A toy company needs a radio-controlled toy crane truck for children from three years. They drive it over floors and mats at home, then stop and lift small loads. An existing handset drives it forwards and back, steers it, and starts a work sound with flashing lamps. The crane must swing, raise its boom, change its reach and hoist, and must stay wherever the child leaves it. The truck should look like a heavy three-axle lorry. It will be dropped, knocked and pulled at, and parents will change the cells. It is packed with the crane stowed.

| Need | Target or limit |
|---|---|
| Yearly volume | 100,000 |
| Factory cost, without handset and cells | at most 7 USD |
| Length, crane stowed | at most 310 mm |
| Width, crane stowed | at most 105 mm |
| Mass with cells | at most 600 g |
| Reach, slewing axis to hook, boom level | at least 260 mm |
| Hook load, at any reach and swing | 50 g, held without tipping |
| Swing | all round, without end |
| Boom lift | at least 30° |
| Hook travel, boom raised and at full reach | at least 150 mm |
| Force asked of a child's hand | at most 10 N |
| Speed | at most 1 m/s |
| Steering | at least 20° each way; straightens by itself on release |
| Supply | AAA cells (IEC R03, 10.5 × 44.5 mm); cover opens only with a tool, and its fastener stays on |
| Handset | 27.145 MHz, TX-2B code |
| Safety | EN 71-1, EN IEC 62115; parts that can be gripped stay on at 90 N |

# The design

## What the limits ask for

Two cases size the crane. With the boom level, drawn out and square to the side, 50 g tries to tip the truck over its outer tyre edges. The same load tries to sink the boom. Everything else is a child's handling: falls, pulls of 90 N on whatever can be gripped, and pushes of up to 10 N.

| Choice | Taken | Weighed against it | What decides |
|---|---|---|---|
| Moving the crane | By hand | A motor for each of four motions | Four more motors and their bridges work against 7 USD, and endless swing would need sliding contacts |
| Boom | Two sections, 94 mm stroke | One piece | The slewing axis is 65.5 mm ahead of the tail. At 310 mm stowed, one piece ends 244 mm from the axis, short of 260 |
| Balance | 97 g of steel in the turret's tail | Steel in the chassis | The chassis would need 97 × 78 / 35 = 216 g, which makes about 640 g in all |
| Drive | Three gear stages, 26:1 | Two stages, 8.7:1 | Two stages give 2.5 m/s |

## Keeping 50 g from tipping the truck

The hook hangs 292 mm from the slewing axis and the flat of the tyres' tread ends 35 mm from it, so the load's lever is 257 mm. Four plates of 25 × 25 × 5 mm sit 43 mm behind the axis, 78 mm from the tipping edge. They are worth 97 × 78 / 257 = 29 g on the hook. On the truck's centre line their lever would be only 35 mm. My sum of masses puts tipping at about 60 g.

## A crane that stays where it is left

**Swing.** The turret stands on a race 40 mm across and turns on a 6 mm spigot. A screw and washer below keep it down with 0.2 mm of play. Two deck tongues click into 36 notches, one every 10°. No wire crosses the joint, so the turret's lamp is unlit.

**Lift.** A strut between turret and boom holds by friction. With the boom level, the load puts 0.5 × 303.5 / 53.8 = 2.8 N on it, and about 4 N with the boom's own weight. Two O-rings, squeezed 18 % between a 3.3 mm rod and a 5.75 mm cup, should hold about 10 N. The boom's heel meets the turret roof at 35°.

**Reach.** The inner boom clicks into 13 places, 7.8 mm apart. A post in its slot ends the outward travel, and at least 56 mm of it then stays in the outer boom.

**Hoist.** A knob turns a 9 mm drum, which takes up 31 mm of cord a turn. A finger clicks into 12 notches and holds it.

## Driving and steering within a narrow body

Mirrors and tyres leave a chassis 45 mm wide. The drive motor lies across it beside the gears, so plain spur gears reach the axle. At 10,500 rpm and 26:1, 40 mm wheels run at 0.85 m/s. The middle axle can rise 2.6 mm, so the driven wheels stay down at the edge of a mat up to 2.6 × 147 / 103 = 3.7 mm thick. A thicker one may strand the truck, so the buyer must name the thickest, and the rise be set to suit.

A second motor pushes a tie rod 4.5 mm each way. On 12 mm arms that is 22°. A hairpin spring centres the rod, and an eccentric reached from below trims it by 4° each way.

Three AAA cells in series give 4.5 V. Two tongues and a captive M2.5 screw hold their door. The screw runs in a brass insert, so cell changes wear no plastic thread.

## Materials and processes at 100,000 a year

This volume pays for moulds. Walls are mostly 1.5 mm with 0.6° to 1.8° of draft, and seats open along the pull.

| Pieces | Material | Process and what it asks |
|---|---|---|
| Cab, deck, turret and base, operator's cabin, boom halves, drum, knob, hook | ABS, yellow | Injection moulded; open cups, flat joint faces in the boom |
| Chassis, covers, battery door, cab interior, trim knob | ABS, black | Injection moulded; shaft seats open upward |
| Grille, side guards, strut sleeve and collar; rims | ABS, grey; white | Injection moulded; the sleeve needs a core pin from each end |
| Glazing; lenses, beacons, turret lamp | Clear PS, blue; red | Moulded on polished steel; brittle, so no snaps |
| Gears, knuckles, tie rod, strut rod | Acetal | Injection moulded; thin webs |
| Mirrors, exhaust stacks; tyres | TPU; TPE | Moulded; soft, so they give when knocked |
| Axles, stub pins, boom and strut pins | Cold-heading steel, nickel plated | Cut or headed; knurled where they grip |
| Battery contacts | Phosphor bronze, nickel plated | Stamped and bent |
| Centring and cell springs | Spring steel | Wound |
| Counterweight plates | Mild steel, zinc plated | Blanked; four alike |
| Receiver board | FR4 | Etched, placed and soldered |

Each mirror snaps into the cab with two soft pegs, which a child can peel off one at a time. At 2.6 mm thick, a peg alone would hold 64 N, short of 90. At 3.4 mm, its shank should hold 64 × (3.4 / 2.6)² = 109 N. That leaves out the head, which stands out only 0.6 mm: its grip behind the hole must be worked out too, and the head widened if it falls short.

For cost, one rim serves all six wheels, and knuckles, lenses, mirrors and guards each have one shape for both sides. Bought parts are the motors, speaker, switch, LEDs, cells, O-rings, gear pins, washer, insert, door screw, cord, wires and 31 thread-forming screws in two sizes.

## Order of assembly

1. Set the insert, contacts, switch and speaker in the chassis. Lay in the drive motor, gears and axles, screw down the gear cover and press on the rear wheels.
2. Fit the tie rod, trim knob, spring, knuckles with their wheels, steering motor and cover. Add the board and solder its wires.
3. Fit out the cab and screw its front to the chassis.
4. Close the outer boom round drum, cord, inner boom and strut rod. Close the turret over the plates, pin in boom and strut, and add the cabin.
5. Screw the crane to the deck, and the deck to the chassis. Tie on the hook, then fit cells and door.

## Check against the brief

| Target | Verdict |
|---|---|
| Cost | Not costed; parts, moulds and labour must be priced before release. The hand-worked crane and shared shapes serve it |
| Length 310 mm | Met, 277 mm |
| Width 105 mm | Met, 93 mm over the mirrors |
| Mass 600 g | Met by the sum of masses, about 520 g |
| Reach 260 mm | Met, 292 mm |
| 50 g on the hook | To be tested; tipping estimated at 60 g, strut hold at 10 N against 4 N |
| Swing | Met; a lowered boom must first be raised clear of cab and stacks |
| Lift 30° | Met, 35° |
| Hook travel 150 mm | Met, 210 mm |
| Hand force 10 N | To be tested; estimated 5 N to slide the boom, about 3 N at its head to raise it |
| Speed 1 m/s | Met, 0.85 m/s unloaded at 4.5 V, 0.90 m/s on fresh cells of 1.6 V |
| Steering 20° | Lock met, 22°; self-centring missed at a standstill |
| Supply | Met: a pitch of 10.9 mm and 50 mm between contacts take the cells; the door's screw needs a tool, and hangs in the door by its neck |
| Handset | Not shown, as the board is drawn bare; its receiver must be matched to frequency and code, and range tested |
| Standards, 90 N pull | Missed by the fuse, which may not trip on a stalled drive motor; open for the operator's cabin, which a pull tilts; the rest to be tested, with the mirrors estimated at 109 N on one peg's shank, its head not yet worked out |

The steering is the weakest point. At a standstill the tyres resist with about 0.5 N and the spring gives 0.48 N, so the wheels straighten only once the truck rolls. Steering at a standstill needs 0.5 + 0.48 = 0.98 N, against an estimated 1.05 N on fresh cells. Used cells may not manage it. Before release, the spring must clearly beat the tyres, and the motor must overcome both on used cells. A spring of 0.75 N would already ask 0.5 + 0.75 = 1.25 N of the motor, so spring, gearing and motor have to be worked out together.

The fuse must change before release too. A stalled drive motor may trip its fuse slowly or not at all. The fuse must trip before a held motor overheats, but not in ordinary driving. Its rating has to be worked out from the currents measured in both, and from how fast the held motor heats.

Neither change is in the model yet: it still has the steering spring and motor described above, and no fuse is drawn.

Two hazards stay open:

- The operator's cabin is screwed along one edge only, so a pull tilts it. Its outer edge needs a fixing as well.
- Holding full lock on fresh cells may heat two resistors to about 100 °C in air of 40 °C. The heat of the plastic around them must be measured against EN IEC 62115, and larger resistors or less current chosen if it is too high.

I accept that the boom pin sits in a blind hole, and the cells leave little room for fingers.

design.py (build123d, millimetres) builds the pieces and their assembly, and ends with product, the parts list, where each made piece names the folder of its shop programs. Its other words: bodies: what moves as one, the first standing still; joins: how the copies of a body hold; joints: a tree, each at 0 in the pose drawn; holds_by: the pair that keeps a setting, or hand, or load; stops: copies that meet at the end of a range; loops: pins that close a linkage; couples: gears, screws, belts and cables; followers: pushed along until they touch; rolls: how it runs on the floor; springs: their two ends; cables: drawn only; order: each copy with the way it comes from, and how far; show: about six seconds of the product at work; along: threaded on before the wire is fixed; window: a spring in windows of both bodies; bends: pressed aside as the other moves; limbs: a latch, tab or flap that bends as part of its piece; carries: the load of its use; yearly: how many are made in a year; spec: the ratings, loads, sizes and flows of such a product; turn: leaves its place by turning; tolerances: datums, sizes and fits that matter, by piece. Part 1 of 3:

FILE: design.py
"""Radio-controlled toy crane truck: two motors, 3 AAA cells, and a crane that is worked by hand."""
from functools import cache
from math import acos, asin, atan2, cos, degrees, pi, radians, sin, tan

from build123d import *

# The handset that is packed with it (27.145 MHz, TX-2B code, 2 AA cells) is a product of its own

WALL, DRAFT, DEEP = 1.5, 1, 0.6  # DEEP: the draft of ribs, bosses and bores
BOSS, PILOT, CLEAR = 5.4, 2.1, 2.9  # for 2.6 mm screws
S_BOSS, S_PILOT, S_CLEAR = 4.8, 1.85, 2.6  # for 2.3 mm screws
SIDES, SLIP = (-1, 1), 0.2  # SLIP: the play of a cemented peg

# Truck: x to its left, y rearward from the front axle, z from the floor
AXLE_Z, MID_Y, REAR_Y, AXLE_D = 20, 103, 147, 2.5
FLOAT = 2.6  # how far the middle axle can rise
TYRE_R, TYRE_W, TYRE_X, RIM_R, FLANGE_Z = 20, 13, 25, 13, 11.5
BEAD_R, BEAD_Z = RIM_R + 0.6, 10.3
FLOOR, NECK_TOP, TOP = 13.5, 25, 33
INSIDE = FLOOR + WALL
HALF, NECK, NOSE, TAIL = 22.5, 12.5, -38, 187
WELL_X, WELL_Y, WELL_TOP, LIP_TOP = 16.6, (33.5, 84), 27.7, 30.7  # for 3 AAA cells (IEC R03)
CELL_PITCH, CELL_Y, CELL_Z, CELL_L, SADDLE = 10.9, sum(WELL_Y) / 2, 20.5, 44.3, 14
STRIP, LEAF_W, CLIP_Y = 0.25, 5, (WELL_Y[0] - WALL / 2, WELL_Y[1] + WALL / 2)  # contacts
CELLS = [(-CELL_PITCH, 1), (0, -1), (CELL_PITCH, 1)]  # each cell's place, and the way its plus end points
CELL_ROOM = WELL_Y[1] - WELL_Y[0] - 2 * STRIP
CELL_SPRING = (3.8, 0.45, CELL_ROOM - CELL_L)  # diameter, wire and fitted length
TONGUES, TONGUE_W, TONGUE_LAP, NOTCH_Y = (-CELL_PITCH, CELL_PITCH), 8, 3, WELL_Y[0] - WALL - 0.4  # of the battery door
CAB_SCREW, DOOR_SCREW, FRONT_SCREWS = (0, 26.5), (0, 89.5), [(s * 17.2, -39.5) for s in SIDES]
DOOR_THREAD, DOOR_SCREW_L, DOOR_NECK = 2.5, 10, 5.5  # the door's captive M2.5 screw
INSERT_D, INSERT_L, INSERT_TOP = 3.5, 4, FLOOR + 9  # its heat-set insert
DECK_SCREWS = [(s * 17.2, y) for s in SIDES for y in (91.5, 181.5)]
COVER_SCREWS = [(0, 96.5), (-18.6, 159), (18.6, 159)]
BOARD_Y, BOARD_Z, BOARD_T, BOARD_SIZE, BOARD_SCREW_X = CELL_Y, 33.5, 1.2, (40, 46), 16.5
PAD_PITCH, PAD_Y = 3.7, 20.4  # wire pads along the board's front and rear edges
PADS = {"J2": (-17, -PAD_Y), "D1": (-12.5, -PAD_Y), "M2": (-1.85, -PAD_Y), "D2": (7, -PAD_Y), "J3": (16, -PAD_Y), "J1": (-17, PAD_Y), "SW1": (-12.5, PAD_Y), "M1": (-4, PAD_Y), "LS1": (8.5, PAD_Y)}
SWITCH, SPEAKER = (-9, 135), (0, 171)

# Gears of module 0.5, 26:1
MODULE, PINION, STAGE, GEARS, SHIFT, BACKLASH = 0.5, 8, 12, (26, 32, 36), 0.3, 0.12
MOTOR_Z, MOTOR_X, GEAR_X, GEAR_L, WHEEL_FACE = 24, 6.9, 10.5, 8.5, (0.5, 3.5)
CENTRES = [MODULE * (driver + count) / 2 for driver, count in zip((PINION, STAGE, STAGE), GEARS)]
DIP = asin((MOTOR_Z - AXLE_Z) / CENTRES[2])
GEAR2_Y = REAR_Y - CENTRES[2] * cos(DIP)
GEAR1_Y = GEAR2_Y - CENTRES[1]
MOTOR_Y = GEAR1_Y - CENTRES[0]

# Steering
KINGPIN_X, ARM, THROW, STEER_Y, POST_Y, PEG_W = 20, 12, 4.5, -6, -32, 5.6
LOCK = degrees(asin(THROW / ARM))
STEER_SCREWS = [(0, POST_Y), (-14, 11), (14, 11)]
WIRE, COILS, COIL_PITCH, LEG, SPRING_Z, PEG_Y = 0.45, 4.5, 0.55, 16.5, INSIDE + 1.3, -19.5
TRIM_Y, TRIM_D, TRIM_THROW, TRIM_TOP = -24.6, 6, 0.5, INSIDE + 4.4  # an eccentric that sets straight running by 4 degrees each way

# Cab and deck
CAB_HALF, CAB_FRONT, CAB_REAR, SILL, ROOF, LEAN = 37.7, -45.5, 20.7, 17, 99.5, 1.8
BUMPER_Y, BUMPER_TOP, GRILLE_TOP, CAB_LUG = -48, 34.3, 51.7, 35
CAB_SEAT = CAB_LUG - 1.2  # under the head of the cab's screw
VENT_X, VENT_Z, LAMP_X, LAMP_Z, GRILLE_PEG = 27.3, 23.6, 28.5, 41, (29, 49.6)
LENS_Y, LED_BACK, LED_LIP = CAB_FRONT + 0.2, 4, 1.1  # the LED's flange lies behind its lens's socket; LED_LIP: from its axis to a finger
MIRROR_Y, MIRROR_PEG, MIRROR_PEGS, BEACON = -34.5, 3.4, (55, 90), (21.5, -13)  # one peg alone holds a pull of 90 N
DASH, DASH_Y, SEAT, SEAT_TOP, GRILLE_BACK = 59, (-37.5, -27.5), (15, 6), 84, -43.2
GLASS, GLASS_TOP = (WALL + 0.2, WALL + 1.5), 89.5  # the glazing's faces under the skin, and its upper edge
BEACON_SIZE, LAMP_SIZE = (8.6, 5.6, 5.5), (11.6, 9.5, 8)  # diameter, height, peg
DECK_X, DECK_Y, SKIRT, DECK_TOP, RING_TOP = 24.1, (21.5, 189), 29, 48.5, 54.5
ARCH_Z, ARCH_R, OUTER_X = 16, 27, 38
GUARD_Y, GUARD_Z, GUARD_PEG, TANK_X = 53, 32.2, 6.2, 34.5
STACKS, STACK_D, SOCKET = [(s * 25, 24.6) for s in SIDES], 4.3, (42, 50)
RING_D, RACE_D, RACE_PLAY, RACE_NOTCHES, SLEW_TONGUE = 47, (37, 40), 0.2, 36, (8.5, 20.4)  # the slewing ring and its click

# Turret: x along the boom and y to its left, from the slewing axis
SLEW_Y, SLEW, LIFT, FULL_LIFT = 125, 50, 33.5, 35
BASE_Z, BASE_TOP, TURRET_SEAT, TURRET_TOP, CHANNEL = 55.5, 63, 75, 91, 12.4
PIVOT, FOOT, TURRET_LAMP = (-11, 93), (43.5, 68), (-36.5, -22.5, 94)
TURRET_SCREWS, CABIN_SCREWS = [(-51, -19), (-51, 19), (22, -23)], [(19, 14), (40, 14)]
BOOM_PIN, STRUT_PIN, PIN_END = (3, 30), (2.5, 12), CHANNEL + 2.5  # diameter and length; knurled at the end that goes in last, which a stock dowel is not
PIVOT_HOLE, FOOT_HOLE = BOOM_PIN[0] - 0.05, STRUT_PIN[0] - 0.05
CABIN_Y, CABIN_REAR = (16.4, 35), -10
WEIGHT_X, WEIGHT_SIDE, WEIGHT_T, WEIGHTS = -43, 25, 5, 4

# Boom: x along it and y above it, from its pivot; z toward the knob
AXIS, FOOT_W, TUBE_W, TUBE_H, BAR_W, BAR_H = 35, 12, 6.8, 10.5, 5, 7.75
HOUSING_END, HOUSING_TOP, HEAD_TOP, COLLAR, COLLAR_W, STROKE = 32, 48, 48, 176, 6, 94
WINCH, LUG, STOP = (5.5, 28.5), (105.5, 16.5), (157, AXIS)
BOOM_SCREWS, HEAD_X, HEAD_W, HEAD_BOTTOM, EYE_X = [(16, 43.2), (24, 21.5), (-18.5, 22)], 305.5, 7, 19.5, 303.5
BAR_TAIL, SLOT_W, BAR_SCREW, GUIDE = 126, 5.5, (149, AXIS - 1.5), (302, AXIS + 2.5)
BARREL, FLANGE_R, FLANGE_T, CLICK_R, CLICKS, CORD_D, DROP = 9, 12, 2.4, 12.35, 12, 0.8, 62
CUP, CUP_D, ROD_D = (48, 53), 5.75, 3.3
NOTCH, NOTCHES, CATCH, CLICK_ROOT = BAR_TAIL + 2.5, 12, 0.85, BAR_TAIL + 17  # the telescope's click; CATCH: its depth in a notch
RACK_Z, TAIL_W, TAIL_SEAT = BAR_W - 0.1, BAR_W - 0.4, 2.6  # the rack's crest, the sunk face that clears it, and the seat of the screw there
TUBE_KEYS, BAR_KEYS, KEY_L, KEY_H = (45, 85, 125, 165), (170, 205, 240, 268), 8, 1.5  # they set the halves to each other


def rect(x0, x1, y0, y1, r=0):
    with BuildSketch() as s, Locations(((x0 + x1) / 2, (y0 + y1) / 2)):
        RectangleRounded(abs(x1 - x0), abs(y1 - y0), r) if r else Rectangle(abs(x1 - x0), abs(y1 - y0))
    return s.sketch


def disc(d, *centres):
    with BuildSketch() as s, Locations(*centres or [(0, 0)]):
        Circle(d / 2)
    return s.sketch


def poly(*corners):
    """An outline through corners (x, y) or (x, y, radius)."""
    with BuildSketch() as s:
        with BuildLine():
            Polyline([c[:2] for c in corners], close=True)
        make_face()
        for x, y, r in (c for c in corners if len(c) == 3):
            fillet(s.vertices().sort_by_distance((x, y, 0))[0], r)
    return s.sketch


def both(*half):
    """An outline that is symmetric about x = 0, from the corners of one half."""
    return poly(*half, *[(-c[0], *c[1:]) for c in reversed(half)])


def inset(outline, by):
    with BuildSketch() as s:
        add(outline)
        offset(amount=-by, kind=Kind.INTERSECTION)
    return s.sketch


def prism(outline, z0, z1, draft=DRAFT, on=Plane.XY):
    """The outline, extruded from z0 to z1 and narrowing by the draft."""
    base, solids = on.offset(z0), []
    for face in outline.faces():
        s = Solid.extrude(base * face, on.z_dir * (z1 - z0))
        sides = [f for f in s.faces() if abs(f.normal_at().dot(on.z_dir)) < 0.5]
        solids.append(s.draft(sides, base, draft if z1 > z0 else -draft) if draft else s)
    return solids


def pad(*args, **kwargs):
    add(prism(*args, **kwargs))


def pocket(*args, **kwargs):
    add(prism(*args, **kwargs), mode=Mode.SUBTRACT)


def trim(*args, **kwargs):
    add(prism(*args, **kwargs), mode=Mode.INTERSECT)


def bosses(places, root, tip, depth, d=BOSS, pilot=PILOT):
    """Screw bosses that stand on z = root."""
    pad(disc(d, *places), tip, root, -DEEP)
    pocket(disc(pilot, *places), tip, tip + (depth if root > tip else -depth), DEEP)


def seat(at, z, d):
    """A slot, open upward, for a shaft of diameter d."""
    flare = 16 * tan(radians(DRAFT))
    return disc(d, (at, z)) + poly((at - d / 2, z), (at + d / 2, z), (at + d / 2 + flare, z + 16), (at - d / 2 - flare, z + 16))


def turned(*corners, axis=Axis.Z):
    """A body of revolution from the corners of its section."""
    with BuildPart() as p:
        with BuildSketch(Plane.XZ):
            add(poly(*corners))
        revolve(axis=axis)
    return p.part


# Chassis and drive

def chassis_cores():
    """What is hollow from below: battery well, door notches and screw towers."""
    return [*prism(rect(-WELL_X, WELL_X, *WELL_Y), WELL_TOP - WALL, FLOOR, -DEEP),
            *prism(Sketch() + [rect(x - TONGUE_W / 2 - 0.3, x + TONGUE_W / 2 + 0.3, NOTCH_Y, WELL_Y[0] + 1) for x in TONGUES], FLOOR, INSIDE + 1.6, 3),
            *prism(disc(5.2, *DECK_SCREWS), TOP - WALL, FLOOR, -DEEP), *prism(disc(5.2, CAB_SCREW, *FRONT_SCREWS), CAB_SEAT, FLOOR, -DEEP),
            *prism(disc(3, *COVER_SCREWS), FLOOR, TOP - 9.5, DEEP)]


def make_chassis():
    plan = both((NECK, NOSE), (NECK, 24), (HALF, 30, 3), (HALF, TAIL, 3))
    front, rear = WELL_Y
    with BuildPart() as p:
        pad(plan, FLOOR, TOP, DEEP)
        pocket(inset(plan, WALL), TOP, INSIDE, DEEP)
        pocket(rect(-20, 20, NOSE - 2, 23), TOP, NECK_TOP)
        # Front beam, whose tabs show in the bumper's slots
        pad(rect(-NECK - 0.3, NECK + 0.3, NOSE - 0.5, NOSE + 1), VENT_Z + 1.1, FLOOR)
        pad(both((NECK + 0.3, NOSE + 1), (VENT_X + 5, NOSE - 1), (VENT_X + 5, BUMPER_Y + 0.4, 1), (VENT_X - 5, BUMPER_Y + 0.4, 1), (VENT_X - 5, -44)), VENT_Z - 1.1, VENT_Z + 1.1, 0)
        pad(disc(8.2, *FRONT_SCREWS), CAB_LUG, VENT_Z - 1.1, -DEEP)
        # Steering: kingpin ears, tie rod guide, spring seat, trim hole, cradle for a 130 motor
        pad(rect(-KINGPIN_X - 3.3, KINGPIN_X + 3.3, -3.3, 3.3, 3.2), FLOOR, INSIDE, 0)
        pocket(disc(3.2, (-KINGPIN_X, 0), (KINGPIN_X, 0)), FLOOR, INSIDE, 0)
        pocket(rect(-20, 20, -ARM - 3.15, -ARM + 3.15), INSIDE, TOP, -DEEP)
        pad(rect(-3.8, 3.8, POST_Y - 0.6, POST_Y + 0.6), INSIDE, SPRING_Z - WIRE / 2, 0)
        pocket(disc(TRIM_D + 0.2, (0, TRIM_Y)), FLOOR, INSIDE, 0)
        for y, d in ((STEER_Y - 0.8, 6.2), (STEER_Y + 25.8, 10.2)):
            pad(rect(-11.5, 11.5, y - 0.7, y + 0.7), INSIDE, NECK_TOP, DEEP)
            pocket(seat(0, MOTOR_Z, d), -y - 0.8, -y + 0.8, 0, Plane.XZ)
        pad(rect(-6, 6, STEER_Y + 4, STEER_Y + 5.2) + rect(-6, 6, STEER_Y + 18, STEER_Y + 19.2), INSIDE, MOTOR_Z - 7.5, 0)
        bosses(STEER_SCREWS, FLOOR, NECK_TOP, 8, S_BOSS + 0.2, S_PILOT)
        # Battery well with lips for the contacts, and screw towers
        pad(rect(-WELL_X - WALL, WELL_X + WALL, front - WALL, rear + WALL), WELL_TOP, INSIDE, -DEEP)
        pad(rect(-15, 15, front - WALL, front) + rect(-15, 15, rear, rear + WALL), WELL_TOP, LIP_TOP, 0)
        pad(disc(8.2, *DECK_SCREWS), TOP, INSIDE, -DEEP)
        pad(disc(8.2, CAB_SCREW), CAB_LUG, INSIDE, -DEEP)
        bosses(COVER_SCREWS, INSIDE, TOP, 8)
        bosses([(s * BOARD_SCREW_X, BOARD_Y) for s in SIDES], INSIDE, BOARD_Z, 6.4, S_BOSS, S_PILOT)
        add(chassis_cores(), mode=Mode.SUBTRACT)
        pocket(disc(CLEAR, CAB_SCREW, *FRONT_SCREWS, *DECK_SCREWS), TOP - WALL, CAB_LUG, 0)
        for x, s in CELLS:  # windows for leaf and spring, ribs that let only the plus pip reach its leaf, and polarity marks
            minus, plus = WELL_Y[::s]
            pocket(rect(x - 3, x + 3, minus, minus + s * 9) + rect(x - 3, x + 3, plus, plus - s * 2), WELL_TOP - WALL, WELL_TOP, 0)
            pad(Sketch() + [rect(x + k * 3, x + k * 4.5, plus + s * 0.5, plus - s * 0.85) for k in SIDES], WELL_TOP - 1, CELL_Z - 3, DEEP)
            marks = [Pos(x, CELL_Y + k * 8) * rect(-2.5, 2.5, -0.6, 0.6) for k in SIDES] + [Pos(x, CELL_Y + s * 8) * rect(-0.6, 0.6, -2.5, 2.5)]
            pad(Sketch() + marks, WELL_TOP - WALL, WELL_TOP - WALL - 0.3, 0)
        for s in SIDES:
            y = CELL_Y + s * SADDLE
            pad(rect(-WELL_X - 0.5, WELL_X + 0.5, CELL_Z + 2.4, WELL_TOP - 1) - disc(10.6, *[(x, CELL_Z) for x, _ in CELLS]), -y - 0.75, -y + 0.75, 0, Plane.XZ)
            pad(rect(s * (BOARD_SCREW_X + 1.5), s * 21.5, BOARD_Y - 0.7, BOARD_Y + 0.7), INSIDE, TOP, DEEP)
            pad(rect(-3, 3, BOARD_Y + s * 12 - 0.7, BOARD_Y + s * 12 + 0.7), WELL_TOP, BOARD_Z)
        # Boss for the door screw's insert, which is set from above
        pad(disc(2 * INSERT_D + 0.2, DOOR_SCREW) + rect(-1.5, 1.5, rear + 1, COVER_SCREWS[0][1] - 2), INSERT_TOP, INSIDE, -DEEP)
        pocket(disc(INSERT_D, DOOR_SCREW), INSERT_TOP, INSERT_TOP - INSERT_L - 1, 0)
        pocket(disc(CLEAR, DOOR_SCREW), FLOOR, INSERT_TOP, 0)
        # Gearbox: cradle for a 130 motor, pin seats, sump and axle seats
        pad(rect(MOTOR_X + 0.1, MOTOR_X + 1.5, MOTOR_Y - 8, GEAR2_Y + 2.8), INSIDE, MOTOR_Z + 1.1, DEEP)
        for y, top in ((MOTOR_Y - 5.7, MOTOR_Z + 1.1), (MOTOR_Y, MOTOR_Z - 5), (MOTOR_Y + 5.7, MOTOR_Z + 1.1)):
            pad(rect(-21.5, MOTOR_X - 25.1, y - 0.7, y + 0.7), INSIDE, top, DEEP)
        pocket(seat(MOTOR_Y, MOTOR_Z, 6.2), MOTOR_X, MOTOR_X + 2, 0, Plane.YZ)
        pad(rect(-13, -11.8, MOTOR_Y - 6, MOTOR_Y + 6) + rect(1, 2.2, MOTOR_Y - 6, MOTOR_Y + 6), INSIDE, MOTOR_Z - 7.5, 0)
        for y in (GEAR1_Y, GEAR2_Y):
            pad(rect(MOTOR_X + 1, GEAR_X - 0.4, y - 2.6, y + 2.6) + rect(GEAR_X + GEAR_L + 0.4, 21.5, y - 2.6, y + 2.6), INSIDE, MOTOR_Z + 1.1, DEEP)
            pocket(seat(y, MOTOR_Z, 2.1) + Pos(y, MOTOR_Z) * both((1, 0.6), (1.6, 1.2)), MOTOR_X + 1.6, 21, 0, Plane.YZ)
        pad(rect(GEAR_X - 1.5, GEAR_X + 6.5, REAR_Y - 10.9, REAR_Y + 10.9), FLOOR, 8.4)
        pocket(rect(GEAR_X, GEAR_X + 5, REAR_Y - 9.4, REAR_Y + 9.4), INSIDE, 9.9)
        lead_in = Pos(REAR_Y, AXLE_Z) * poly((0, 0), (AXLE_D / 2 + 0.1, 0), (3.2, 2.6), (3.5, 16), (0, 16))  # the axle gear rolls into mesh from behind
        pocket(seat(MID_Y, AXLE_Z, AXLE_D + 0.2) + seat(REAR_Y, AXLE_Z, AXLE_D + 0.2) + lead_in, -HALF, HALF, 0, Plane.YZ)
        # Switch pocket, speaker seat and sound holes
        pad(Pos(*SWITCH) * (rect(-7.4, 7.4, -4.4, 4.4) - rect(-6.1, 6.1, -3.1, 3.1)), INSIDE, INSIDE + 3, 0)
        pocket(Pos(*SWITCH) * rect(-3.4, 3.4, -1.8, 1.8), FLOOR, INSIDE, 0)
        pad(disc(29.8, SPEAKER) - disc(27.3, SPEAKER), INSIDE, INSIDE + 2.5, 0)
        pocket(Pos(*SPEAKER) * disc(2.5, (0, 0), *PolarLocations(6.5, 6).local_locations), FLOOR, INSIDE, 0)
    return p.part


def make_gear_cover():
    x, y = SWITCH
    with BuildPart() as p:
        pad(both((4, 93, 2), (4, 97.5), (22.2, 97.5, 1), (22.2, 163, 2), (5, 163), (5, SPEAKER[1] + 4, 2)), TOP, TOP + WALL, 0)
        for s in SIDES:
            for axle, rise in ((MID_Y, FLOAT), (REAR_Y, 0.1)):  # the idle axle rides over a mat's edge, and the driven one stays down
                pad(rect(s * 20.3, s * 22.2, axle - 1.4, axle + 1.4), TOP, AXLE_Z + AXLE_D / 2 + rise, DEEP)
            pad(rect(x + s * 4.4, x + s * 6.2, y - 2.5, y + 2.5), TOP, INSIDE + 5, DEEP)
        for pin in (GEAR1_Y, GEAR2_Y):
            pad(rect(MOTOR_X + 1.4, GEAR_X - 0.5, pin - 2.5, pin + 2.5) + rect(GEAR_X + GEAR_L + 0.5, 20.8, pin - 2.5, pin + 2.5), TOP, MOTOR_Z + 1.1, DEEP)
        pad(rect(-11, -9.8, MOTOR_Y - 6, MOTOR_Y + 6) + rect(1, 2.2, MOTOR_Y - 6, MOTOR_Y + 6), TOP, MOTOR_Z + 7.5, 0)
        pad(Pos(*SPEAKER) * (rect(-4, 4, -0.7, 0.7) + rect(-0.7, 0.7, -3, 3)), TOP, INSIDE + 5.5, DEEP)
        pocket(rect(-19.5, -13, MOTOR_Y - 6, MOTOR_Y + 6, 1) + rect(x - 4, x + 4, y - 2, y + 2, 1) + disc(CLEAR, *COVER_SCREWS), TOP, TOP + WALL, 0)
    return p.part


def make_battery_door():
    front, rear = WELL_Y
    with BuildPart() as p:
        pad(both((WELL_X + 1.5, front - 1.3, 2), (WELL_X + 1.5, rear + 1.5, 3), (6, DOOR_SCREW[1] + 4.5, 3)), FLOOR, FLOOR - WALL, 0)
        for x in TONGUES:
            pad(rect(x - TONGUE_W / 2, x + TONGUE_W / 2, front - 1.3, front + 0.2), FLOOR, INSIDE + 1.4, 0)
            pad(rect(x - TONGUE_W / 2, x + TONGUE_W / 2, NOTCH_Y - TONGUE_LAP, front), INSIDE + 0.1, INSIDE + 1.4, 0)
        for y in (CELL_Y - SADDLE, CELL_Y + SADDLE):
            pad(rect(-15.5, 15.5, y - 0.6, y + 0.6), FLOOR, CELL_Z - 5.25, 0)
        for x, high in ((CELL_PITCH / 2, 4), (WELL_X - 0.9, 3)):  # stiffening ribs between and beside the cells
            pad(Sketch() + [rect(s * x - 0.6, s * x + 0.6, front + 1.5, rear - TONGUE_LAP - 0.7) for s in SIDES], FLOOR, FLOOR + high)
        pocket(disc(DOOR_THREAD, DOOR_SCREW), FLOOR, FLOOR - WALL, 0)  # tapped: the screw passes it once, and then hangs in it by its neck
    return p.part


BEND_R, GRIP, LEAF_L, BRIDGE, PINCH = 0.5, WALL + 0.05, LIP_TOP - CELL_Z + 3, 2, 4
FOLDS = [(90, GRIP - 2 * BEND_R), (90 + PINCH, 4), (-PINCH - 30, 1.2)]  # angle, and the straight after it

def make_contact(leaves):
    """Its leaves lie on the well's end wall. The crown clears the lip (y = 0), and the flared outer leg pinches it."""
    y, width = WALL / 2 + STRIP / 2, (leaves - 1) * CELL_PITCH + LEAF_W
    with BuildPart() as p:
        with BuildSketch(Plane.YZ):
            with BuildLine():
                line = Line((y, -LEAF_L), (y, 0))
                for turn, run in FOLDS:
                    arc = JernArc(line @ 1, line % 1, BEND_R + STRIP / 2, turn)
                    line = Line(arc @ 1, arc @ 1 + (arc % 1) * run)
            trace(line_width=STRIP)
        extrude(amount=width / 2, both=True)
        if leaves == 2:
            pocket(rect(0, 2, -LEAF_L, -BRIDGE), LEAF_W - width / 2, width / 2 - LEAF_W, 0, Plane.YZ)
    return p.part


def make_cell_spring():
    d, wire, length = CELL_SPRING
    return make_washer(d - 2 * wire, d, length)

@cache
def teeth(count, shift, phase=0, addendum=1):
    """Involute outline, 20 degrees, with a tooth on +x at phase 0."""
    r, pressure = MODULE * count / 2, radians(20)
    base, root, tip = r * cos(pressure), r + MODULE * (shift - 1.25), r + MODULE * (shift + addendum)
    involute = lambda a: tan(a) - a
    half = lambda q: (MODULE * (pi / 2 + 2 * shift * tan(pressure)) - BACKLASH / 2) / (2 * r) + involute(pressure) - involute(acos(min(base / q, 1)))
    at = lambda q, a: (q * cos(a), q * sin(a))
    with BuildSketch() as s:
        with BuildLine():
            for k in range(count):
                a = 2 * pi * (k + phase) / count
                for side in SIDES:
                    Line(at(root, a + side * half(root)), at(base, a + side * half(base)))
                    Spline([at(q, a + side * half(q)) for q in (base + (tip - base) * (j / 4) ** 1.5 for j in range(5))])
                Line(at(tip, a - half(tip)), at(tip, a + half(tip)))
                Line(at(root, a + half(root)), at(root, a + 2 * pi / count - half(root)))
        make_face()
    return s.sketch


def make_pinion():
    with BuildPart() as p:
        pad(teeth(PINION, SHIFT, addendum=0.85) - disc(1.95), 0, 5.5, 0)
    return p.part


def make_compound_gear(count):
    with BuildPart() as p:
        pad(teeth(count, -SHIFT, 0.5), *WHEEL_FACE, 0)
        pad(disc(4.6), 0, WHEEL_FACE[0], 0)
        pocket(disc(MODULE * count - 4.5) - disc(4.6), 0, 1.7, 0)
        pad(teeth(STAGE, SHIFT), WHEEL_FACE[1], GEAR_L, 0)
        pocket(disc(2.15), 0, GEAR_L, 0)
    return p.part


def make_axle_gear():
    with BuildPart() as p:
        pad(teeth(GEARS[2], -SHIFT, 0.5), *WHEEL_FACE, 0)
        pocket(disc(MODULE * GEARS[2] - 4.5), 2.2, 3.5, 0)
        pad(disc(5.6), 2.2, GEAR_L)
        pocket(disc(AXLE_D - 0.05), 0, GEAR_L, 0)
    return p.part


AXLE_R, AXLE_END, STUB_HEAD = AXLE_D / 2, TYRE_X + 10, KINGPIN_X - 4.2
STUB_L = AXLE_END - STUB_HEAD
AXLE = [(0, -AXLE_END), (AXLE_R - 0.3, -AXLE_END), (AXLE_R, 0.5 - AXLE_END), (AXLE_R, AXLE_END - 0.5), (AXLE_R - 0.3, AXLE_END), (0, AXLE_END)]
STUB = [(0, -1), (1.9, -1), (2.2, -0.7), (2.2, 0), (AXLE_R, 0), (AXLE_R, STUB_L - 0.5), (AXLE_R - 0.3, STUB_L), (0, STUB_L)]


def make_axle():
    return turned(*AXLE)  # knurled under the rims and the gear, and drawn plain


def make_stub_pin():
    return turned(*STUB)  # knurled under the rim, and drawn plain


def splines(grow):
    # Ribs that key the tyre to its rim
    with BuildSketch() as s, PolarLocations(11.7, 6):
        Rectangle(1.4 + grow, 1.2 + grow)
    return s.sketch


def make_rim():
    bottom = AXLE_END - TYRE_X  # it is pressed on until the shaft's end bears here
    with BuildPart() as p:
        add(turned((0, bottom), (AXLE_R - 0.02, bottom), (AXLE_R - 0.02, 3.5), (AXLE_R + 0.25, 3), (AXLE_R + 0.3, -2.2), (2.7, -2.2), (2.9, 9.8), (10.1, 9.8), (10.25, 0), (11.55, 0), (11.7, BEAD_Z), (BEAD_R, BEAD_Z), (BEAD_R, FLANGE_Z),
                   (RIM_R, FLANGE_Z), (RIM_R, TYRE_W, 0.5), (11.3, TYRE_W, 0.5), (10.3, 11.3), (5.2, 11.3), (2.5, 12.5, 2), (0, 12.5)))
        pad(splines(0), BEAD_Z, 4)
        pocket(disc(2, *PolarLocations(7.5, 8).local_locations), 9.8, 11.3, 0)
    return p.part


def make_tyre():
    # Drawn at its free size, 3 % under the rim; its lip snaps over the rim's bead
    with BuildPart() as p:
        add(turned((11.35, BEAD_Z), (11.2, 0), (13.6, 0), (13.8, 8.8, 1), (17.8, 8.8, 2), (18, 2), (17.6, 0), (TYRE_R, 0, 2), (TYRE_R, TYRE_W + 0.3, 3.5),
                   (RIM_R + 0.05, TYRE_W + 0.3, 0.5), (RIM_R + 0.05, FLANGE_Z), (BEAD_R + 0.05, FLANGE_Z), (BEAD_R + 0.05, BEAD_Z)))
        pocket(splines(0.05), BEAD_Z, 3.8)
        with BuildSketch(Plane.XY.offset(TYRE_W / 2 + 1)), PolarLocations(TYRE_R, 30):
            Rectangle(1, 1.1)
        extrude(amount=TYRE_W, mode=Mode.SUBTRACT)
    return p.part


# Steering

def make_knuckle():
    """z along the stub pin, y along the kingpin; it serves both sides."""
    high = NECK_TOP - AXLE_Z - 0.15
    with BuildPart() as p:
        for end in (2.6, -4):
            pad(disc(5.4), 0, end)
        for end in SIDES:
            pad(rect(-2.3, 2.3, -high, high), 0, end * 1.6, 0)
            pad(rect(0, ARM + 1.8, -2.5, 2.5, 1), 0, end * 1.3, 0)
        pad(disc(3), -high - 2, high + 2, 0, Plane.XZ)
        pad(disc(2.5, (ARM, 0)), 0.3 - high, high - 0.3, 0, Plane.XZ)
        pocket(disc(AXLE_D + 0.15), -4, 2.6, 0)
    return p.part


def make_tie_rod():
    """The end plates stop at the chassis walls; the rack meshes with the steering pinion."""
    pitch, line = pi * MODULE, MOTOR_Z - MODULE * (PINION / 2 + SHIFT) - INSIDE - 0.1
    gap = lambda z: pitch / 4 + BACKLASH / 2 + (z - line) * tan(radians(20))
    root, tip = line - 1.25 * MODULE, line + 0.85 * MODULE
    with BuildPart() as p:
        pad(rect(-KINGPIN_X, KINGPIN_X, -3, 3), 0, 2, 0)
        for s in SIDES:
            pad(rect(s * (NECK + THROW), s * (KINGPIN_X + 2.9), -4.2, 3.8, 0.5), 0, 2, 0)
            pocket(rect(s * KINGPIN_X - 1.32, s * KINGPIN_X + 1.32, -1.7, 2.5, 1.3), 0, 2, 0)
        pad(rect(-1.2, 1.2, PEG_Y + ARM + 1, -2), 0, 2, 0)
        pad(rect(-PEG_W / 2, PEG_W / 2, PEG_Y + ARM, PEG_Y + ARM + 1.8, 0.3), 0, 4.9, DEEP)
        pad(rect(-4 * pitch, 4 * pitch, -1.5, 1.5), 2, tip)
        for x in (k * pitch for k in range(-4, 5)):
            pocket(poly((x - gap(root), root), (x + gap(root), root), (x + gap(tip), tip), (x - gap(tip), tip)), -2, 2, 0, Plane.XZ)
    return p.part


COIL_R = (PEG_W + WIRE) / 2


def make_centring_spring():  # its coils are drawn as one ring
    with BuildPart() as p:
        pad(disc(2 * COIL_R + WIRE) - disc(2 * COIL_R - WIRE), -WIRE / 2, COILS * COIL_PITCH + WIRE / 2, 0)
        pad(disc(WIRE - 0.01, (-COIL_R, 0), (COIL_R, COILS * COIL_PITCH)), 0, -LEG, 0, Plane.XZ)
    return p.part


def make_trim_knob():
    """Turned from below by its blade; the spring's legs pinch the eccentric, which is too flat for them to turn it."""
    top = TRIM_TOP - INSIDE
    with BuildPart() as p:
        pad(disc(TRIM_D + 1.6), 0, 0.9, 0)
        pad(disc(TRIM_D), 0, -WALL - 0.2, 0)
        pad(disc(TRIM_D) & rect(-0.9, 0.9, -TRIM_D, TRIM_D), -WALL - 0.2, -WALL - 3.2, 0)
        pad(disc(PEG_W, (0, -TRIM_THROW)), 0.9, top, DEEP)
        pocket(disc(2.8, (0, -TRIM_THROW)), top, -0.2)
    return p.part


def steering_cover_core():
    return prism(rect(-10.3, 10.3, -ARM - 4, 30), NECK_TOP, MOTOR_Z + 7.5)


def make_steering_cover():
    with BuildPart() as p:
        pad(both((NECK, NOSE + 2, 2), (NECK, -ARM + 6), (NECK + 4, -3.3), (KINGPIN_X + 3.3, -3.3, 3), (KINGPIN_X + 3.3, 3.3, 3), (17, 3.3), (17, 14.5, 2)), NECK_TOP, NECK_TOP + WALL, 0)
        pad(rect(-11.8, 11.8, -ARM - 4 - WALL, 7), NECK_TOP, MOTOR_Z + 7.5 + WALL)
        add(steering_cover_core(), mode=Mode.SUBTRACT)
        pad(rect(-8, 8, TRIM_Y - 0.75, TRIM_Y + 0.75), NECK_TOP, TRIM_TOP + 0.15)
        for s in SIDES:
            pad(poly((s * 11.3, NECK_TOP + WALL), (s * 18, NECK_TOP + WALL), (s * 11.3, MOTOR_Z + 7.5)), -0.6, 0.6, 0, Plane.XZ)
            pad(rect(s * 10.9, s * 12.3, -ARM - 2.5, -ARM + 2.5), NECK_TOP, INSIDE + 2.3, DEEP)
        pocket(disc(3.2, (-KINGPIN_X, 0), (KINGPIN_X, 0)) + disc(S_CLEAR, *STEER_SCREWS), NECK_TOP, NECK_TOP + WALL, 0)
    return p.part


# Cab

def cab_side(z):
    return CAB_HALF - (z - SILL) * tan(radians(LEAN))


@cache
def cab_body(t):
    """The cab as a solid, t under its skin."""
    with BuildPart() as p:
        pad(poly((CAB_REAR - t, SILL), (18.8 - t, ROOF - t, 6 - t), (-14, ROOF - t, 110), (-40 + t, 95.5 - t, 6 - t), (CAB_FRONT + 0.5 + t, 58, 30), (CAB_FRONT + t, SILL)), -50, 50, 0, Plane.YZ)
        trim(both((CAB_HALF - t, SILL), (cab_side(110) - t, 110)), -60, 60, 0, Plane.XZ)
        flanks = p.faces().sort_by(Axis.X)
        fillet([e for f in (flanks[0], flanks[-1]) for e in f.edges() if e.center().Z > SILL + 1], 5 - t)
    return p.part


def cab_cores():
    return [cab_body(WALL), *prism(rect(-35.9, 35.9, BUMPER_Y + WALL, -30, 3.5), SILL, BUMPER_TOP - WALL, LEAN), *prism(rect(-60, 60, 0, 60), SILL, CAB_LUG, 0)]


def make_cab():
    flank = Plane((cab_side(0), 0, 0), (0, 1, 0), (cos(radians(LEAN)), 0, sin(radians(LEAN))))
    bumper = Plane((0, BUMPER_Y, SILL), (1, 0, 0), (0, -cos(radians(LEAN)), sin(radians(LEAN))))
    hub = (0, 18.5)
    with BuildPart() as side:  # what is cut into each flank: windows, door seam, handle, steps, flutes and roof seam
        pad(rect(-3.5, 11, 68.7, 86.6, 0.8) + poly((-15.5, 68.7, 0.8), (-15.5, 86.6, 0.8), (-35.5, 86.6, 1.5), (-38.5, 63, 1), (-29.5, 68.7)), 32, 40, 0, Plane.YZ)
        door = poly((-8.5, 48), (-8.5, 89, 2), (-31, 89), (-31, 88.2), (-9.3, 88.2, 1.2), (-9.3, 48))
        pad(door + rect(-20, -13, 61, 63.5, 1) + [rect(-36, -29, z, z + 2.4, 0.6) for z in (20, 25, 30)], -0.4, 2, 0, flank)
        pad(rect(-30, 13, 90.3, 91) + [rect(y - 0.5, y + 0.5, 49, 63.5) for y in (-4, -0.5)], -0.4, 2, 0, flank)
        pad(disc(MIRROR_PEG + 0.1, *[(MIRROR_Y, z) for z in MIRROR_PEGS]), 32, 40, 0, Plane.YZ)
    with BuildPart() as ribs:
        add(cab_body(-0.4))
        trim(Sketch() + [rect(x - 1.2, x + 1.2, -31, 10, 1) for x in range(-14, 15, 7)], 95, 105, 0)
    with BuildPart() as stops:  # they hold the glazing down
        add(cab_body(1))
        trim(Sketch() + [rect(s * 31.5, s * 36, y - 0.6, y + 0.6) for s in SIDES for y in (-24, 6)], ROOF, GLASS_TOP + 0.2, DEEP)
    with BuildPart() as cowl:
        pad(poly((-40, GRILLE_TOP), (CAB_FRONT - 1.3, GRILLE_TOP), (CAB_FRONT - 1.3, 55, 3), (CAB_FRONT + 1, 60), (-40, 60)), -40, 40, 0, Plane.YZ)
        trim(rect(-36.3, 36.3, CAB_FRONT - 1.2, -30, 5), GRILLE_TOP, 60, LEAN)
    with BuildPart() as p:
        add([cab_body(0), ribs.part, cowl.part])
        pad(rect(-CAB_HALF - 0.3, CAB_HALF + 0.3, BUMPER_Y, -12, 5), SILL, BUMPER_TOP, LEAN)
        pad(Sketch() + [rect(s * 30, s * (cab_side(CAB_LUG) + 0.3), 15.6, CAB_REAR - 0.1, 2.4) for s in SIDES], CAB_LUG, 75, LEAN)  # rear corner posts
        flare = prism((disc(54, hub) & rect(-30, 15, SILL + 0.1, 60)) + rect(0, 15, 35, 45.5), -1, 0.9, 0, flank)
        add(flare + [s.mirror(Plane.YZ) for s in flare])
        pad(disc(9.4, *[(s * BEACON[0], BEACON[1]) for s in SIDES]), ROOF - 2, ROOF, 0)
        add(cab_cores(), mode=Mode.SUBTRACT)
        add(stops.part)
        pocket(disc(47, hub), 30, 45, 0, Plane.YZ)
        pocket(disc(47, hub), -30, -45, 0, Plane.YZ)
        add([side.part, side.part.mirror(Plane.YZ)], mode=Mode.SUBTRACT)
        # Front: windscreen, brow seam, grille opening, bumper panel, lamp and peg holes, bumper slots, fog lamps, plate
        pocket(rect(-29.5, 29.5, 90.3, 91), 40.25, 42, 0, Plane.XZ)
        pocket(both((15, 1.5), (23, 15.5)), -0.3, 1, 0, bumper)
        pocket(rect(-29.5, 29.5, 60.3, 89, 2.5) + both((15, 36), (23.5, 48), (23.5, GRILLE_TOP)), 38, 50, 0, Plane.XZ)
        for s in SIDES:
            pocket(disc(5.4 + SLIP, (s * LAMP_X, LAMP_Z)) + disc(2.4 + 2 * SLIP, (s * GRILLE_PEG[0], GRILLE_PEG[1])), 42, 50, 0, Plane.XZ)
            pocket(rect(s * VENT_X - 5.8, s * VENT_X + 5.8, VENT_Z - 1.3, VENT_Z + 1.3, 1), 44, 50, 0, Plane.XZ)
            pad(rect(s * 27, s * 34.5, 29, 31.6, 1), 46.6, 48.2, 0, Plane.XZ)
        pad(rect(-12, 12, 19.8, 26.4, 0.6), 47, 48.4, 0, Plane.XZ)
        pocket(disc(BEACON_SIZE[2] + SLIP, *[(s * BEACON[0], BEACON[1]) for s in SIDES]) + disc(1.5, (0, 4)), ROOF - 4, ROOF + 1, 0)
        bosses([(s * SEAT[0], SEAT[1]) for s in SIDES], ROOF - 1, SEAT_TOP, 13)
        pad(rect(-6, 6, CAB_REAR - 1, CAB_SCREW[1] + 4, 0.5) - disc(CLEAR, CAB_SCREW), CAB_LUG, CAB_LUG + WALL, 0)
    return p.part


def make_cab_glazing():
    with BuildPart() as p:
        add(cab_body(GLASS[0]))
        add(cab_body(GLASS[1]), mode=Mode.SUBTRACT)
        trim(rect(-50, 50, -60, 30), DASH, GLASS_TOP, 0)
        for s in SIDES:  # room for the mirror's barb
            pocket(rect(s * 29.8, s * 40, MIRROR_Y - 2.7, MIRROR_Y + 2.7), GLASS_TOP, MIRROR_PEGS[1] - 2.7, 0)
    return p.part


def interior_humps(t):
    """Seat backs and dashboard, t under their skin."""
    seats = [rect(s * SEAT[0] - 10 + t, s * SEAT[0] + 10 - t, SEAT[1] - 6 + t, SEAT[1] + 6 - t, 4 - t) for s in SIDES]
    return [*prism(Sketch() + seats, DASH - WALL, SEAT_TOP - t, 2), *prism(rect(-30 + t, 30 - t, DASH_Y[0] + t, DASH_Y[1] - t, 3 - t), DASH - WALL, DASH + 5 - t, 3)]


def make_interior():
    with BuildPart() as p:
        pad(rect(-34.4, 34.4, -43.1, 17.9, 3.5), DASH, DASH - WALL, 0)
        pad(rect(-24, 24, -43.1, -41.4), DASH - WALL, CAB_LUG, DEEP)
        add(interior_humps(0))
        add(interior_humps(WALL), mode=Mode.SUBTRACT)
        with BuildPart():  # gussets of the bosses that hold the cab's front to the chassis
            pad(Sketch() + [rect(x - 0.75, x + 0.75, y, -20) for x, y in FRONT_SCREWS], DASH + 4, CAB_LUG, DEEP)
            trim(poly((-38, CAB_LUG + 1), (-38, DASH - 1), (-20.5, DASH - 1)) + rect(DASH_Y[0] + 1, DASH_Y[1] - 1, DASH - 2, DASH + 4), -30, 30, 0, Plane.YZ)
        bosses(FRONT_SCREWS, DASH - 1, CAB_LUG, DASH - WALL - CAB_LUG)
        # Two fingers snap behind each LED's flange, and keep it in its lens
        fingers = Sketch() + [poly(*[(k * (LED_LIP + x), y) for x, y in ((0, 0), (0, 0.5), (1, 2.4), (2, 2.4), (1.3, 0))]) for k in SIDES]
        for s in SIDES:
            pad(Pos(s * LAMP_X, LENS_Y + LED_BACK + 0.05) * fingers, LAMP_Z - 1.5, DASH - WALL, -DEEP)
        pocket(disc(CLEAR, *[(s * SEAT[0], SEAT[1]) for s in SIDES]), SEAT_TOP - WALL, SEAT_TOP, 0)
    return p.part


LENS = [(8.6, -6.4), (8.6, 6.4), (-4, 6.4), (-8.5, 0), (-4, -6.4)]


def make_grille():
    with BuildPart() as p:
        pad(rect(-36.9, 36.9, CAB_FRONT - 1.3, -30, 4.5), BUMPER_TOP + 0.1, GRILLE_TOP - 0.1, 0)
        trim(both((LAMP_X - 4.1, BUMPER_TOP + 0.1), (LAMP_X - 8.7, LAMP_Z), (LAMP_X - 4.1, LAMP_Z + 6.5), (36.6, LAMP_Z + 6.5), (36.6, GRILLE_TOP - 0.1),
                  (22.5, GRILLE_TOP - 0.1), (18.6, 45.4)) - both((13.5, 37, 2), (17.8, 43.2, 0.5)), -GRILLE_BACK, 50, 0, Plane.XZ)
        add(cab_body(0), mode=Mode.SUBTRACT)
        pad(disc(2.4, *[(s * GRILLE_PEG[0], GRILLE_PEG[1]) for s in SIDES]), 42.5, 45.5, 0, Plane.XZ)
    return p.part


def make_lens():
    """Headlamp lens: x outward, z forward from the cab's face. Its socket takes a 3 mm LED."""
    corner = cab_side(LAMP_Z - 6.4) - LAMP_X
    with BuildPart() as p:
        for end in (2.6, -2):
            pad(poly(*[(*c, 1.2) for c in LENS]), 0, end)
        trim(rect(-20, corner + 0.9, -12, 2.6, 4), -8, 8, 0, Plane.XZ)
        pocket(rect(-20, corner, -12, 0, 5), -8, 8, 0, Plane.XZ)
        pad(disc(5.4), 0, -3, 0)
        pocket(disc(3.1), -3, 1.4, 0)
        pocket(disc(9) - disc(6.6), 2.6, 2.2, 0)
    return p.part


def make_beacon(d, high, peg):
    return turned((0, high), (d / 2 - 0.2, high, 0.8), (d / 2, 0), (peg / 2, 0), (peg / 2, -3), (peg / 2 - 1.2, -3), (peg / 2 - 1.3, high - WALL), (0, high - WALL))


def barb(d):
    # The head of a soft peg of diameter d, under z = 0; it is wetted with soapy water and pressed through its hole
    return turned((0, 0), (d / 2 + 0.6, 0), (d / 2 + 0.6, -0.8), (d / 2 - 0.4, -3), (0, -3))


def make_mirror():
    """x outward from the truck's middle, y up; it serves both sides. It is soft, and folds when it is knocked."""
    low, high = MIRROR_PEGS
    foot = MIRROR_PEG / 2 + 0.2
    with BuildPart() as p:
        pad(poly((37, high + 0.8), (44.5, high - 2, 3), (44.5, 63, 3), (39, low + 3), (39, low + 6), (42, 64.5), (42, high - 3.6, 1), (37, high - 1.7)), -1.2, 1.2, 0)
        with BuildPart() as heads:
            pad(rect(39, 46.5, 71, 86.5, 2) + rect(39.5, 45.8, 62.5, 70, 2.6), -1.8, 1.8, 0)
            fillet(heads.edges().filter_by(Plane.XY), 1.2)
        pad(rect(cab_side(high - 2.3), 38.6, high - 2.3, high + 2.3, 0.5) + rect(cab_side(low - 2.5), 40, low - 2.5, low + 6.5, 0.5), -foot, foot, 0)
        wall = WALL + 0.35  # the upper head clears the rounding inside the cab's corner
        for z in MIRROR_PEGS:
            pad(disc(MIRROR_PEG, (z, 0)), cab_side(z) - wall, 38, 0, Plane.YZ)
            add(Pos(cab_side(z) - wall, z) * Rot(0, 90, 0) * barb(MIRROR_PEG))
    return p.part


def make_stack():
    """z up from the deck's socket. It is soft, and bends when it is knocked."""
    with BuildPart() as p:
        with BuildLine(Plane.YZ) as path:
            rise = Line((0, SOCKET[0] - SOCKET[1]), (0, 52.5))
            bend = JernArc(rise @ 1, rise % 1, 8, -45)
            Line(bend @ 1, bend @ 1 + (bend % 1) * 3)
        with BuildSketch(Plane.XY.offset(SOCKET[0] - SOCKET[1])):
            Circle(STACK_D / 2)
        sweep(path=path.line)
        pad(disc(6), 0, 1.5, 0)
        pad(disc(8), SOCKET[0] - SOCKET[1], SOCKET[0] - SOCKET[1] - 2.5, 0)  # a foot under the socket
    return p.part


# Deck

def deck_body(t):
    """Platform, tanks, slewing ring and rear bumper, t under their skin."""
    front, rear = DECK_Y
    return [*prism(rect(t - DECK_X, DECK_X - t, front + t, rear - t, 2.5 - t), SKIRT, DECK_TOP - t, DEEP),
            *prism(rect(t - TANK_X, TANK_X - t, GUARD_Y - 15 + t, GUARD_Y + 15 - t, 2 - t), SKIRT, 38 - t),
            *prism(disc(RING_D - 2 * t, (0, SLEW_Y)), DECK_TOP - 3, RING_TOP - t),
            *prism(rect(t - OUTER_X, OUTER_X - t, rear - 4.5 + t, rear + 1.5 - t), SKIRT, 34.5 - t),
            *prism(rect(t - OUTER_X, OUTER_X - t, rear - 4.5 + t, rear + 1.5 - t), SKIRT, 19.5, -DRAFT if t else DRAFT)]


def arches(r):
    return disc(2 * r, (MID_Y, ARCH_Z), (REAR_Y, ARCH_Z))


@cache
def deck_cores():
    with BuildPart() as wells:
        pad(arches(ARCH_R), DECK_X - 1, 60, 0, Plane.YZ)
        pad(arches(ARCH_R + 1), DECK_X - 1, OUTER_X - WALL, 0, Plane.YZ)
        trim(rect(DECK_X, 70, 60, 190), SKIRT, DECK_TOP, DEEP)
    return [*deck_body(WALL), wells.part, wells.part.mirror(Plane.YZ), *prism(rect(-40, 40, 0, 29.5), SKIRT, SOCKET[0], 3),
            *prism(rect(WALL - DECK_X, DECK_X - WALL, TAIL - 5, TAIL + 0.5), SKIRT, 19, -DRAFT)]

def make_deck():
    with BuildPart() as p:
        pad(arches(ARCH_R + 2.5), -OUTER_X, OUTER_X, 0, Plane.YZ)
        trim(rect(-OUTER_X, OUTER_X, 60, 190), SKIRT, DECK_TOP)
        fillet([e for e in p.edges() if abs(e.center().X) > OUTER_X - 1 and e.center().Z > SKIRT + 1], 1)
        add(deck_body(0))
        pad(rect(-33.5, 33.5, DECK_Y[1] - 3, DECK_Y[1] - 0.5), 34, DECK_TOP - 1.5)
        for y in (GUARD_Y - 7, GUARD_Y + 7):  # tank straps
            pad(rect(-33.5, 33.5, y - 1, y + 1), 37, 38.8, 0)
        add(deck_cores(), mode=Mode.SUBTRACT)
        pad(disc(7.2, *STACKS), *SOCKET)
        for x, y in STACKS:  # each stack snaps in from the front, where the cab then shuts it in
            pocket(disc(STACK_D + 0.25, (x, y)), *SOCKET[::-1], DEEP)
            pocket(rect(x - STACK_D / 2 + 0.25, x + STACK_D / 2 - 0.25, y - 6, y), *SOCKET[::-1], DEEP)
        pocket(disc(6.25, (0, SLEW_Y)), RING_TOP - WALL, RING_TOP, 0)
        root, tip = SLEW_TONGUE
        for place in (Pos(0, SLEW_Y) * Rot(0, 0, angle) for angle in (0, 180)):  # tongues that click in the turret's race
            pocket(place * (rect(-3.5, 3.5, root, tip + 1) - rect(-2.5, 2.5, 0, tip)), RING_TOP - WALL, RING_TOP, 0)
            pad(place * rect(-1.1, 1.1, tip - 2.8, tip), RING_TOP, RING_TOP + 0.5, 60)
        for s in SIDES:
            pocket(disc(2.6 + SLIP, (GUARD_Y - GUARD_PEG, GUARD_Z), (GUARD_Y + GUARD_PEG, GUARD_Z)), s * (TANK_X - 3), s * TANK_X, 0, Plane.YZ)
        bosses(DECK_SCREWS, DECK_TOP - 1, TOP, 13)
        pad(rect(-1.5, 1.5, DECK_Y[0] + 1, CAB_SCREW[1] - 1.5), DECK_TOP - 1, SOCKET[0], DEEP)
        bosses([CAB_SCREW], DECK_TOP - 1, CAB_LUG + WALL, 10)
        # Ribs under the slewing ring, over the driven axle and over the battery contacts
        pad(Pos(0, SLEW_Y) * Rot(0, 0, 45) * (rect(-22.5, 22.5, -0.7, 0.7) + rect(-0.7, 0.7, -22.5, 22.5) + disc(15.6) - disc(13.2)), RING_TOP - 1, RING_TOP - 5, DEEP)
        pad(rect(-23, -19, REAR_Y - 0.85, REAR_Y + 0.85) + rect(19, 23, REAR_Y - 0.85, REAR_Y + 0.85), DECK_TOP - 1, TOP + WALL + 0.1, DEEP)
        pad(Sketch() + [rect(x - 0.8, x + 0.8, y - 1.5, y + 1.5) for x, _ in CELLS for y in CLIP_Y], DECK_TOP - 1, LIP_TOP + 1.1, DEEP)
    return p.part


def guard_core():
    return prism(rect(-17.3, 17.3, -12, 12), DECK_X + 0.1, OUTER_X - 1.7, 2)


def make_side_guard():
    """x along the truck, z outward from its middle."""
    with BuildPart() as p:
        for y in (-6.4, 0, 6.4):
            pad(rect(-18.8, 18.8, y - 1.9, y + 1.9), DECK_X + 0.1, OUTER_X, DEEP)
        fillet(p.edges().filter_by(Axis.Y).group_by(Axis.Z)[-1], 2)
        add(guard_core(), mode=Mode.SUBTRACT)
        for x in (-GUARD_PEG, GUARD_PEG, -15, 15):
            pad(rect(x - 1.3, x + 1.3, -7, 7), TANK_X, OUTER_X - 0.6, 0)
        pad(disc(2.6, (-GUARD_PEG, 0), (GUARD_PEG, 0)), TANK_X, TANK_X - 3, 0)
    return p.part


# Turret

def arch(x, z, r):
    """A round-topped cheek that stands on the base."""
    foot = r + (z - BASE_TOP) * tan(radians(DRAFT))
    return (disc(2 * r, (x, z)) & rect(x - r, x + r, z, z + r)) + poly((x - foot, BASE_TOP), (x + foot, BASE_TOP), (x + r, z), (x - r, z))


def base_plan():
    return poly((-61, -35, 15), (37, -35, 7), (37, -12, 2), (53, -12, 5), (53, 35.5, 5), (-61, 35.5, 15))


def base_cores():
    return [*prism(inset(base_plan(), WALL), BASE_Z, BASE_TOP - WALL), *prism(disc(5.2, *TURRET_SCREWS), TURRET_SEAT - WALL, BASE_Z, -DEEP)]


def weight_room():
    x, y = WEIGHT_SIDE / 2 + 0.2, WEIGHTS * WEIGHT_T / 2 + 0.3
    return rect(WEIGHT_X - x, WEIGHT_X + x, -y, y)


def make_counterweight():
    with BuildPart() as p:
        pad(rect(-WEIGHT_SIDE / 2, WEIGHT_SIDE / 2, -WEIGHT_SIDE / 2, WEIGHT_SIDE / 2, WEIGHT_T / 2), 0, WEIGHT_T, 0)
    return p.part


def make_turret_base():
    with BuildPart() as p:
        pad(base_plan(), BASE_Z, BASE_TOP)
        fillet(p.faces().sort_by(Axis.Z)[-1].edges(), 0.6)
        pad(disc(8.2, *TURRET_SCREWS), TURRET_SEAT, BASE_TOP, -DEEP)
        add(base_cores(), mode=Mode.SUBTRACT)
        # Counterweight's frame, notched race, ribs and spigot
        pad(inset(weight_room(), -WALL) - weight_room(), BASE_TOP, BASE_TOP + 8)
        pad(disc(RACE_D[1]) - disc(RACE_D[0]), BASE_TOP - WALL, RING_TOP, DEEP)
        pocket(Sketch() + [place * rect(-2.5, 2.5, -1.2, 1.2) for place in PolarLocations(sum(RACE_D) / 4, RACE_NOTCHES).local_locations], RING_TOP, RING_TOP + 0.6, 55)
        pad(rect(-19, 19, -0.6, 0.6) + rect(-0.6, 0.6, -19, 19), BASE_TOP - WALL, BASE_TOP - 5, DEEP)
        pad(disc(6), RING_TOP - WALL - RACE_PLAY, BASE_TOP - WALL, -DEEP)
        pocket(disc(PILOT), RING_TOP - 3, BASE_TOP - WALL, DEEP)
        with BuildPart():  # lugs for the strut
            pad(arch(*FOOT, 4), -7, 7, 0, Plane.XZ)
            trim(rect(30, 55, 3.7, 6.2) + rect(30, 55, -3.7, -6.2), BASE_TOP, 80)
        pocket(disc(FOOT_HOLE, FOOT), -7, 7, 0, Plane.XZ)
        pocket(disc(CLEAR, *TURRET_SCREWS, *CABIN_SCREWS), BASE_TOP - WALL, TURRET_SEAT, 0)
    return p.part


@cache
def turret_body(t):
    """The machinery house as a solid, t under its skin."""
    with BuildPart() as p:
        pad(poly((t - 60, t - 34, 14 - t), (36 - t, t - 34, 8 - t), (36 - t, 34 - t, 8 - t), (t - 60, 34 - t, 14 - t)), BASE_TOP, 100, 1.5)
        trim(poly((-70, BASE_TOP), (-70, TURRET_TOP - t), (-4, TURRET_TOP - t, 120), (45, 79 - t), (45, BASE_TOP)), -40, 40, 0, Plane.XZ)
        fillet([e for e in p.edges() if e.bounding_box().min.Z > 75 and e.bounding_box().size.Y < 60 - 2 * t], 6 - t)
        pocket(poly((-22.5 - t, -CHANNEL - t), (50, -CHANNEL - t), (50, 45), (CABIN_REAR - 0.3 - t, 45), (CABIN_REAR - 0.3 - t, CHANNEL + t), (-22.5 - t, CHANNEL + t)), BASE_TOP, 100, -DEEP)
    return p.part


def turret_cores():
    return [turret_body(WALL), *prism(rect(-45.5, -25.5, -27, -18, 1), TURRET_TOP - 3, TURRET_LAMP[2] - WALL, 3)]
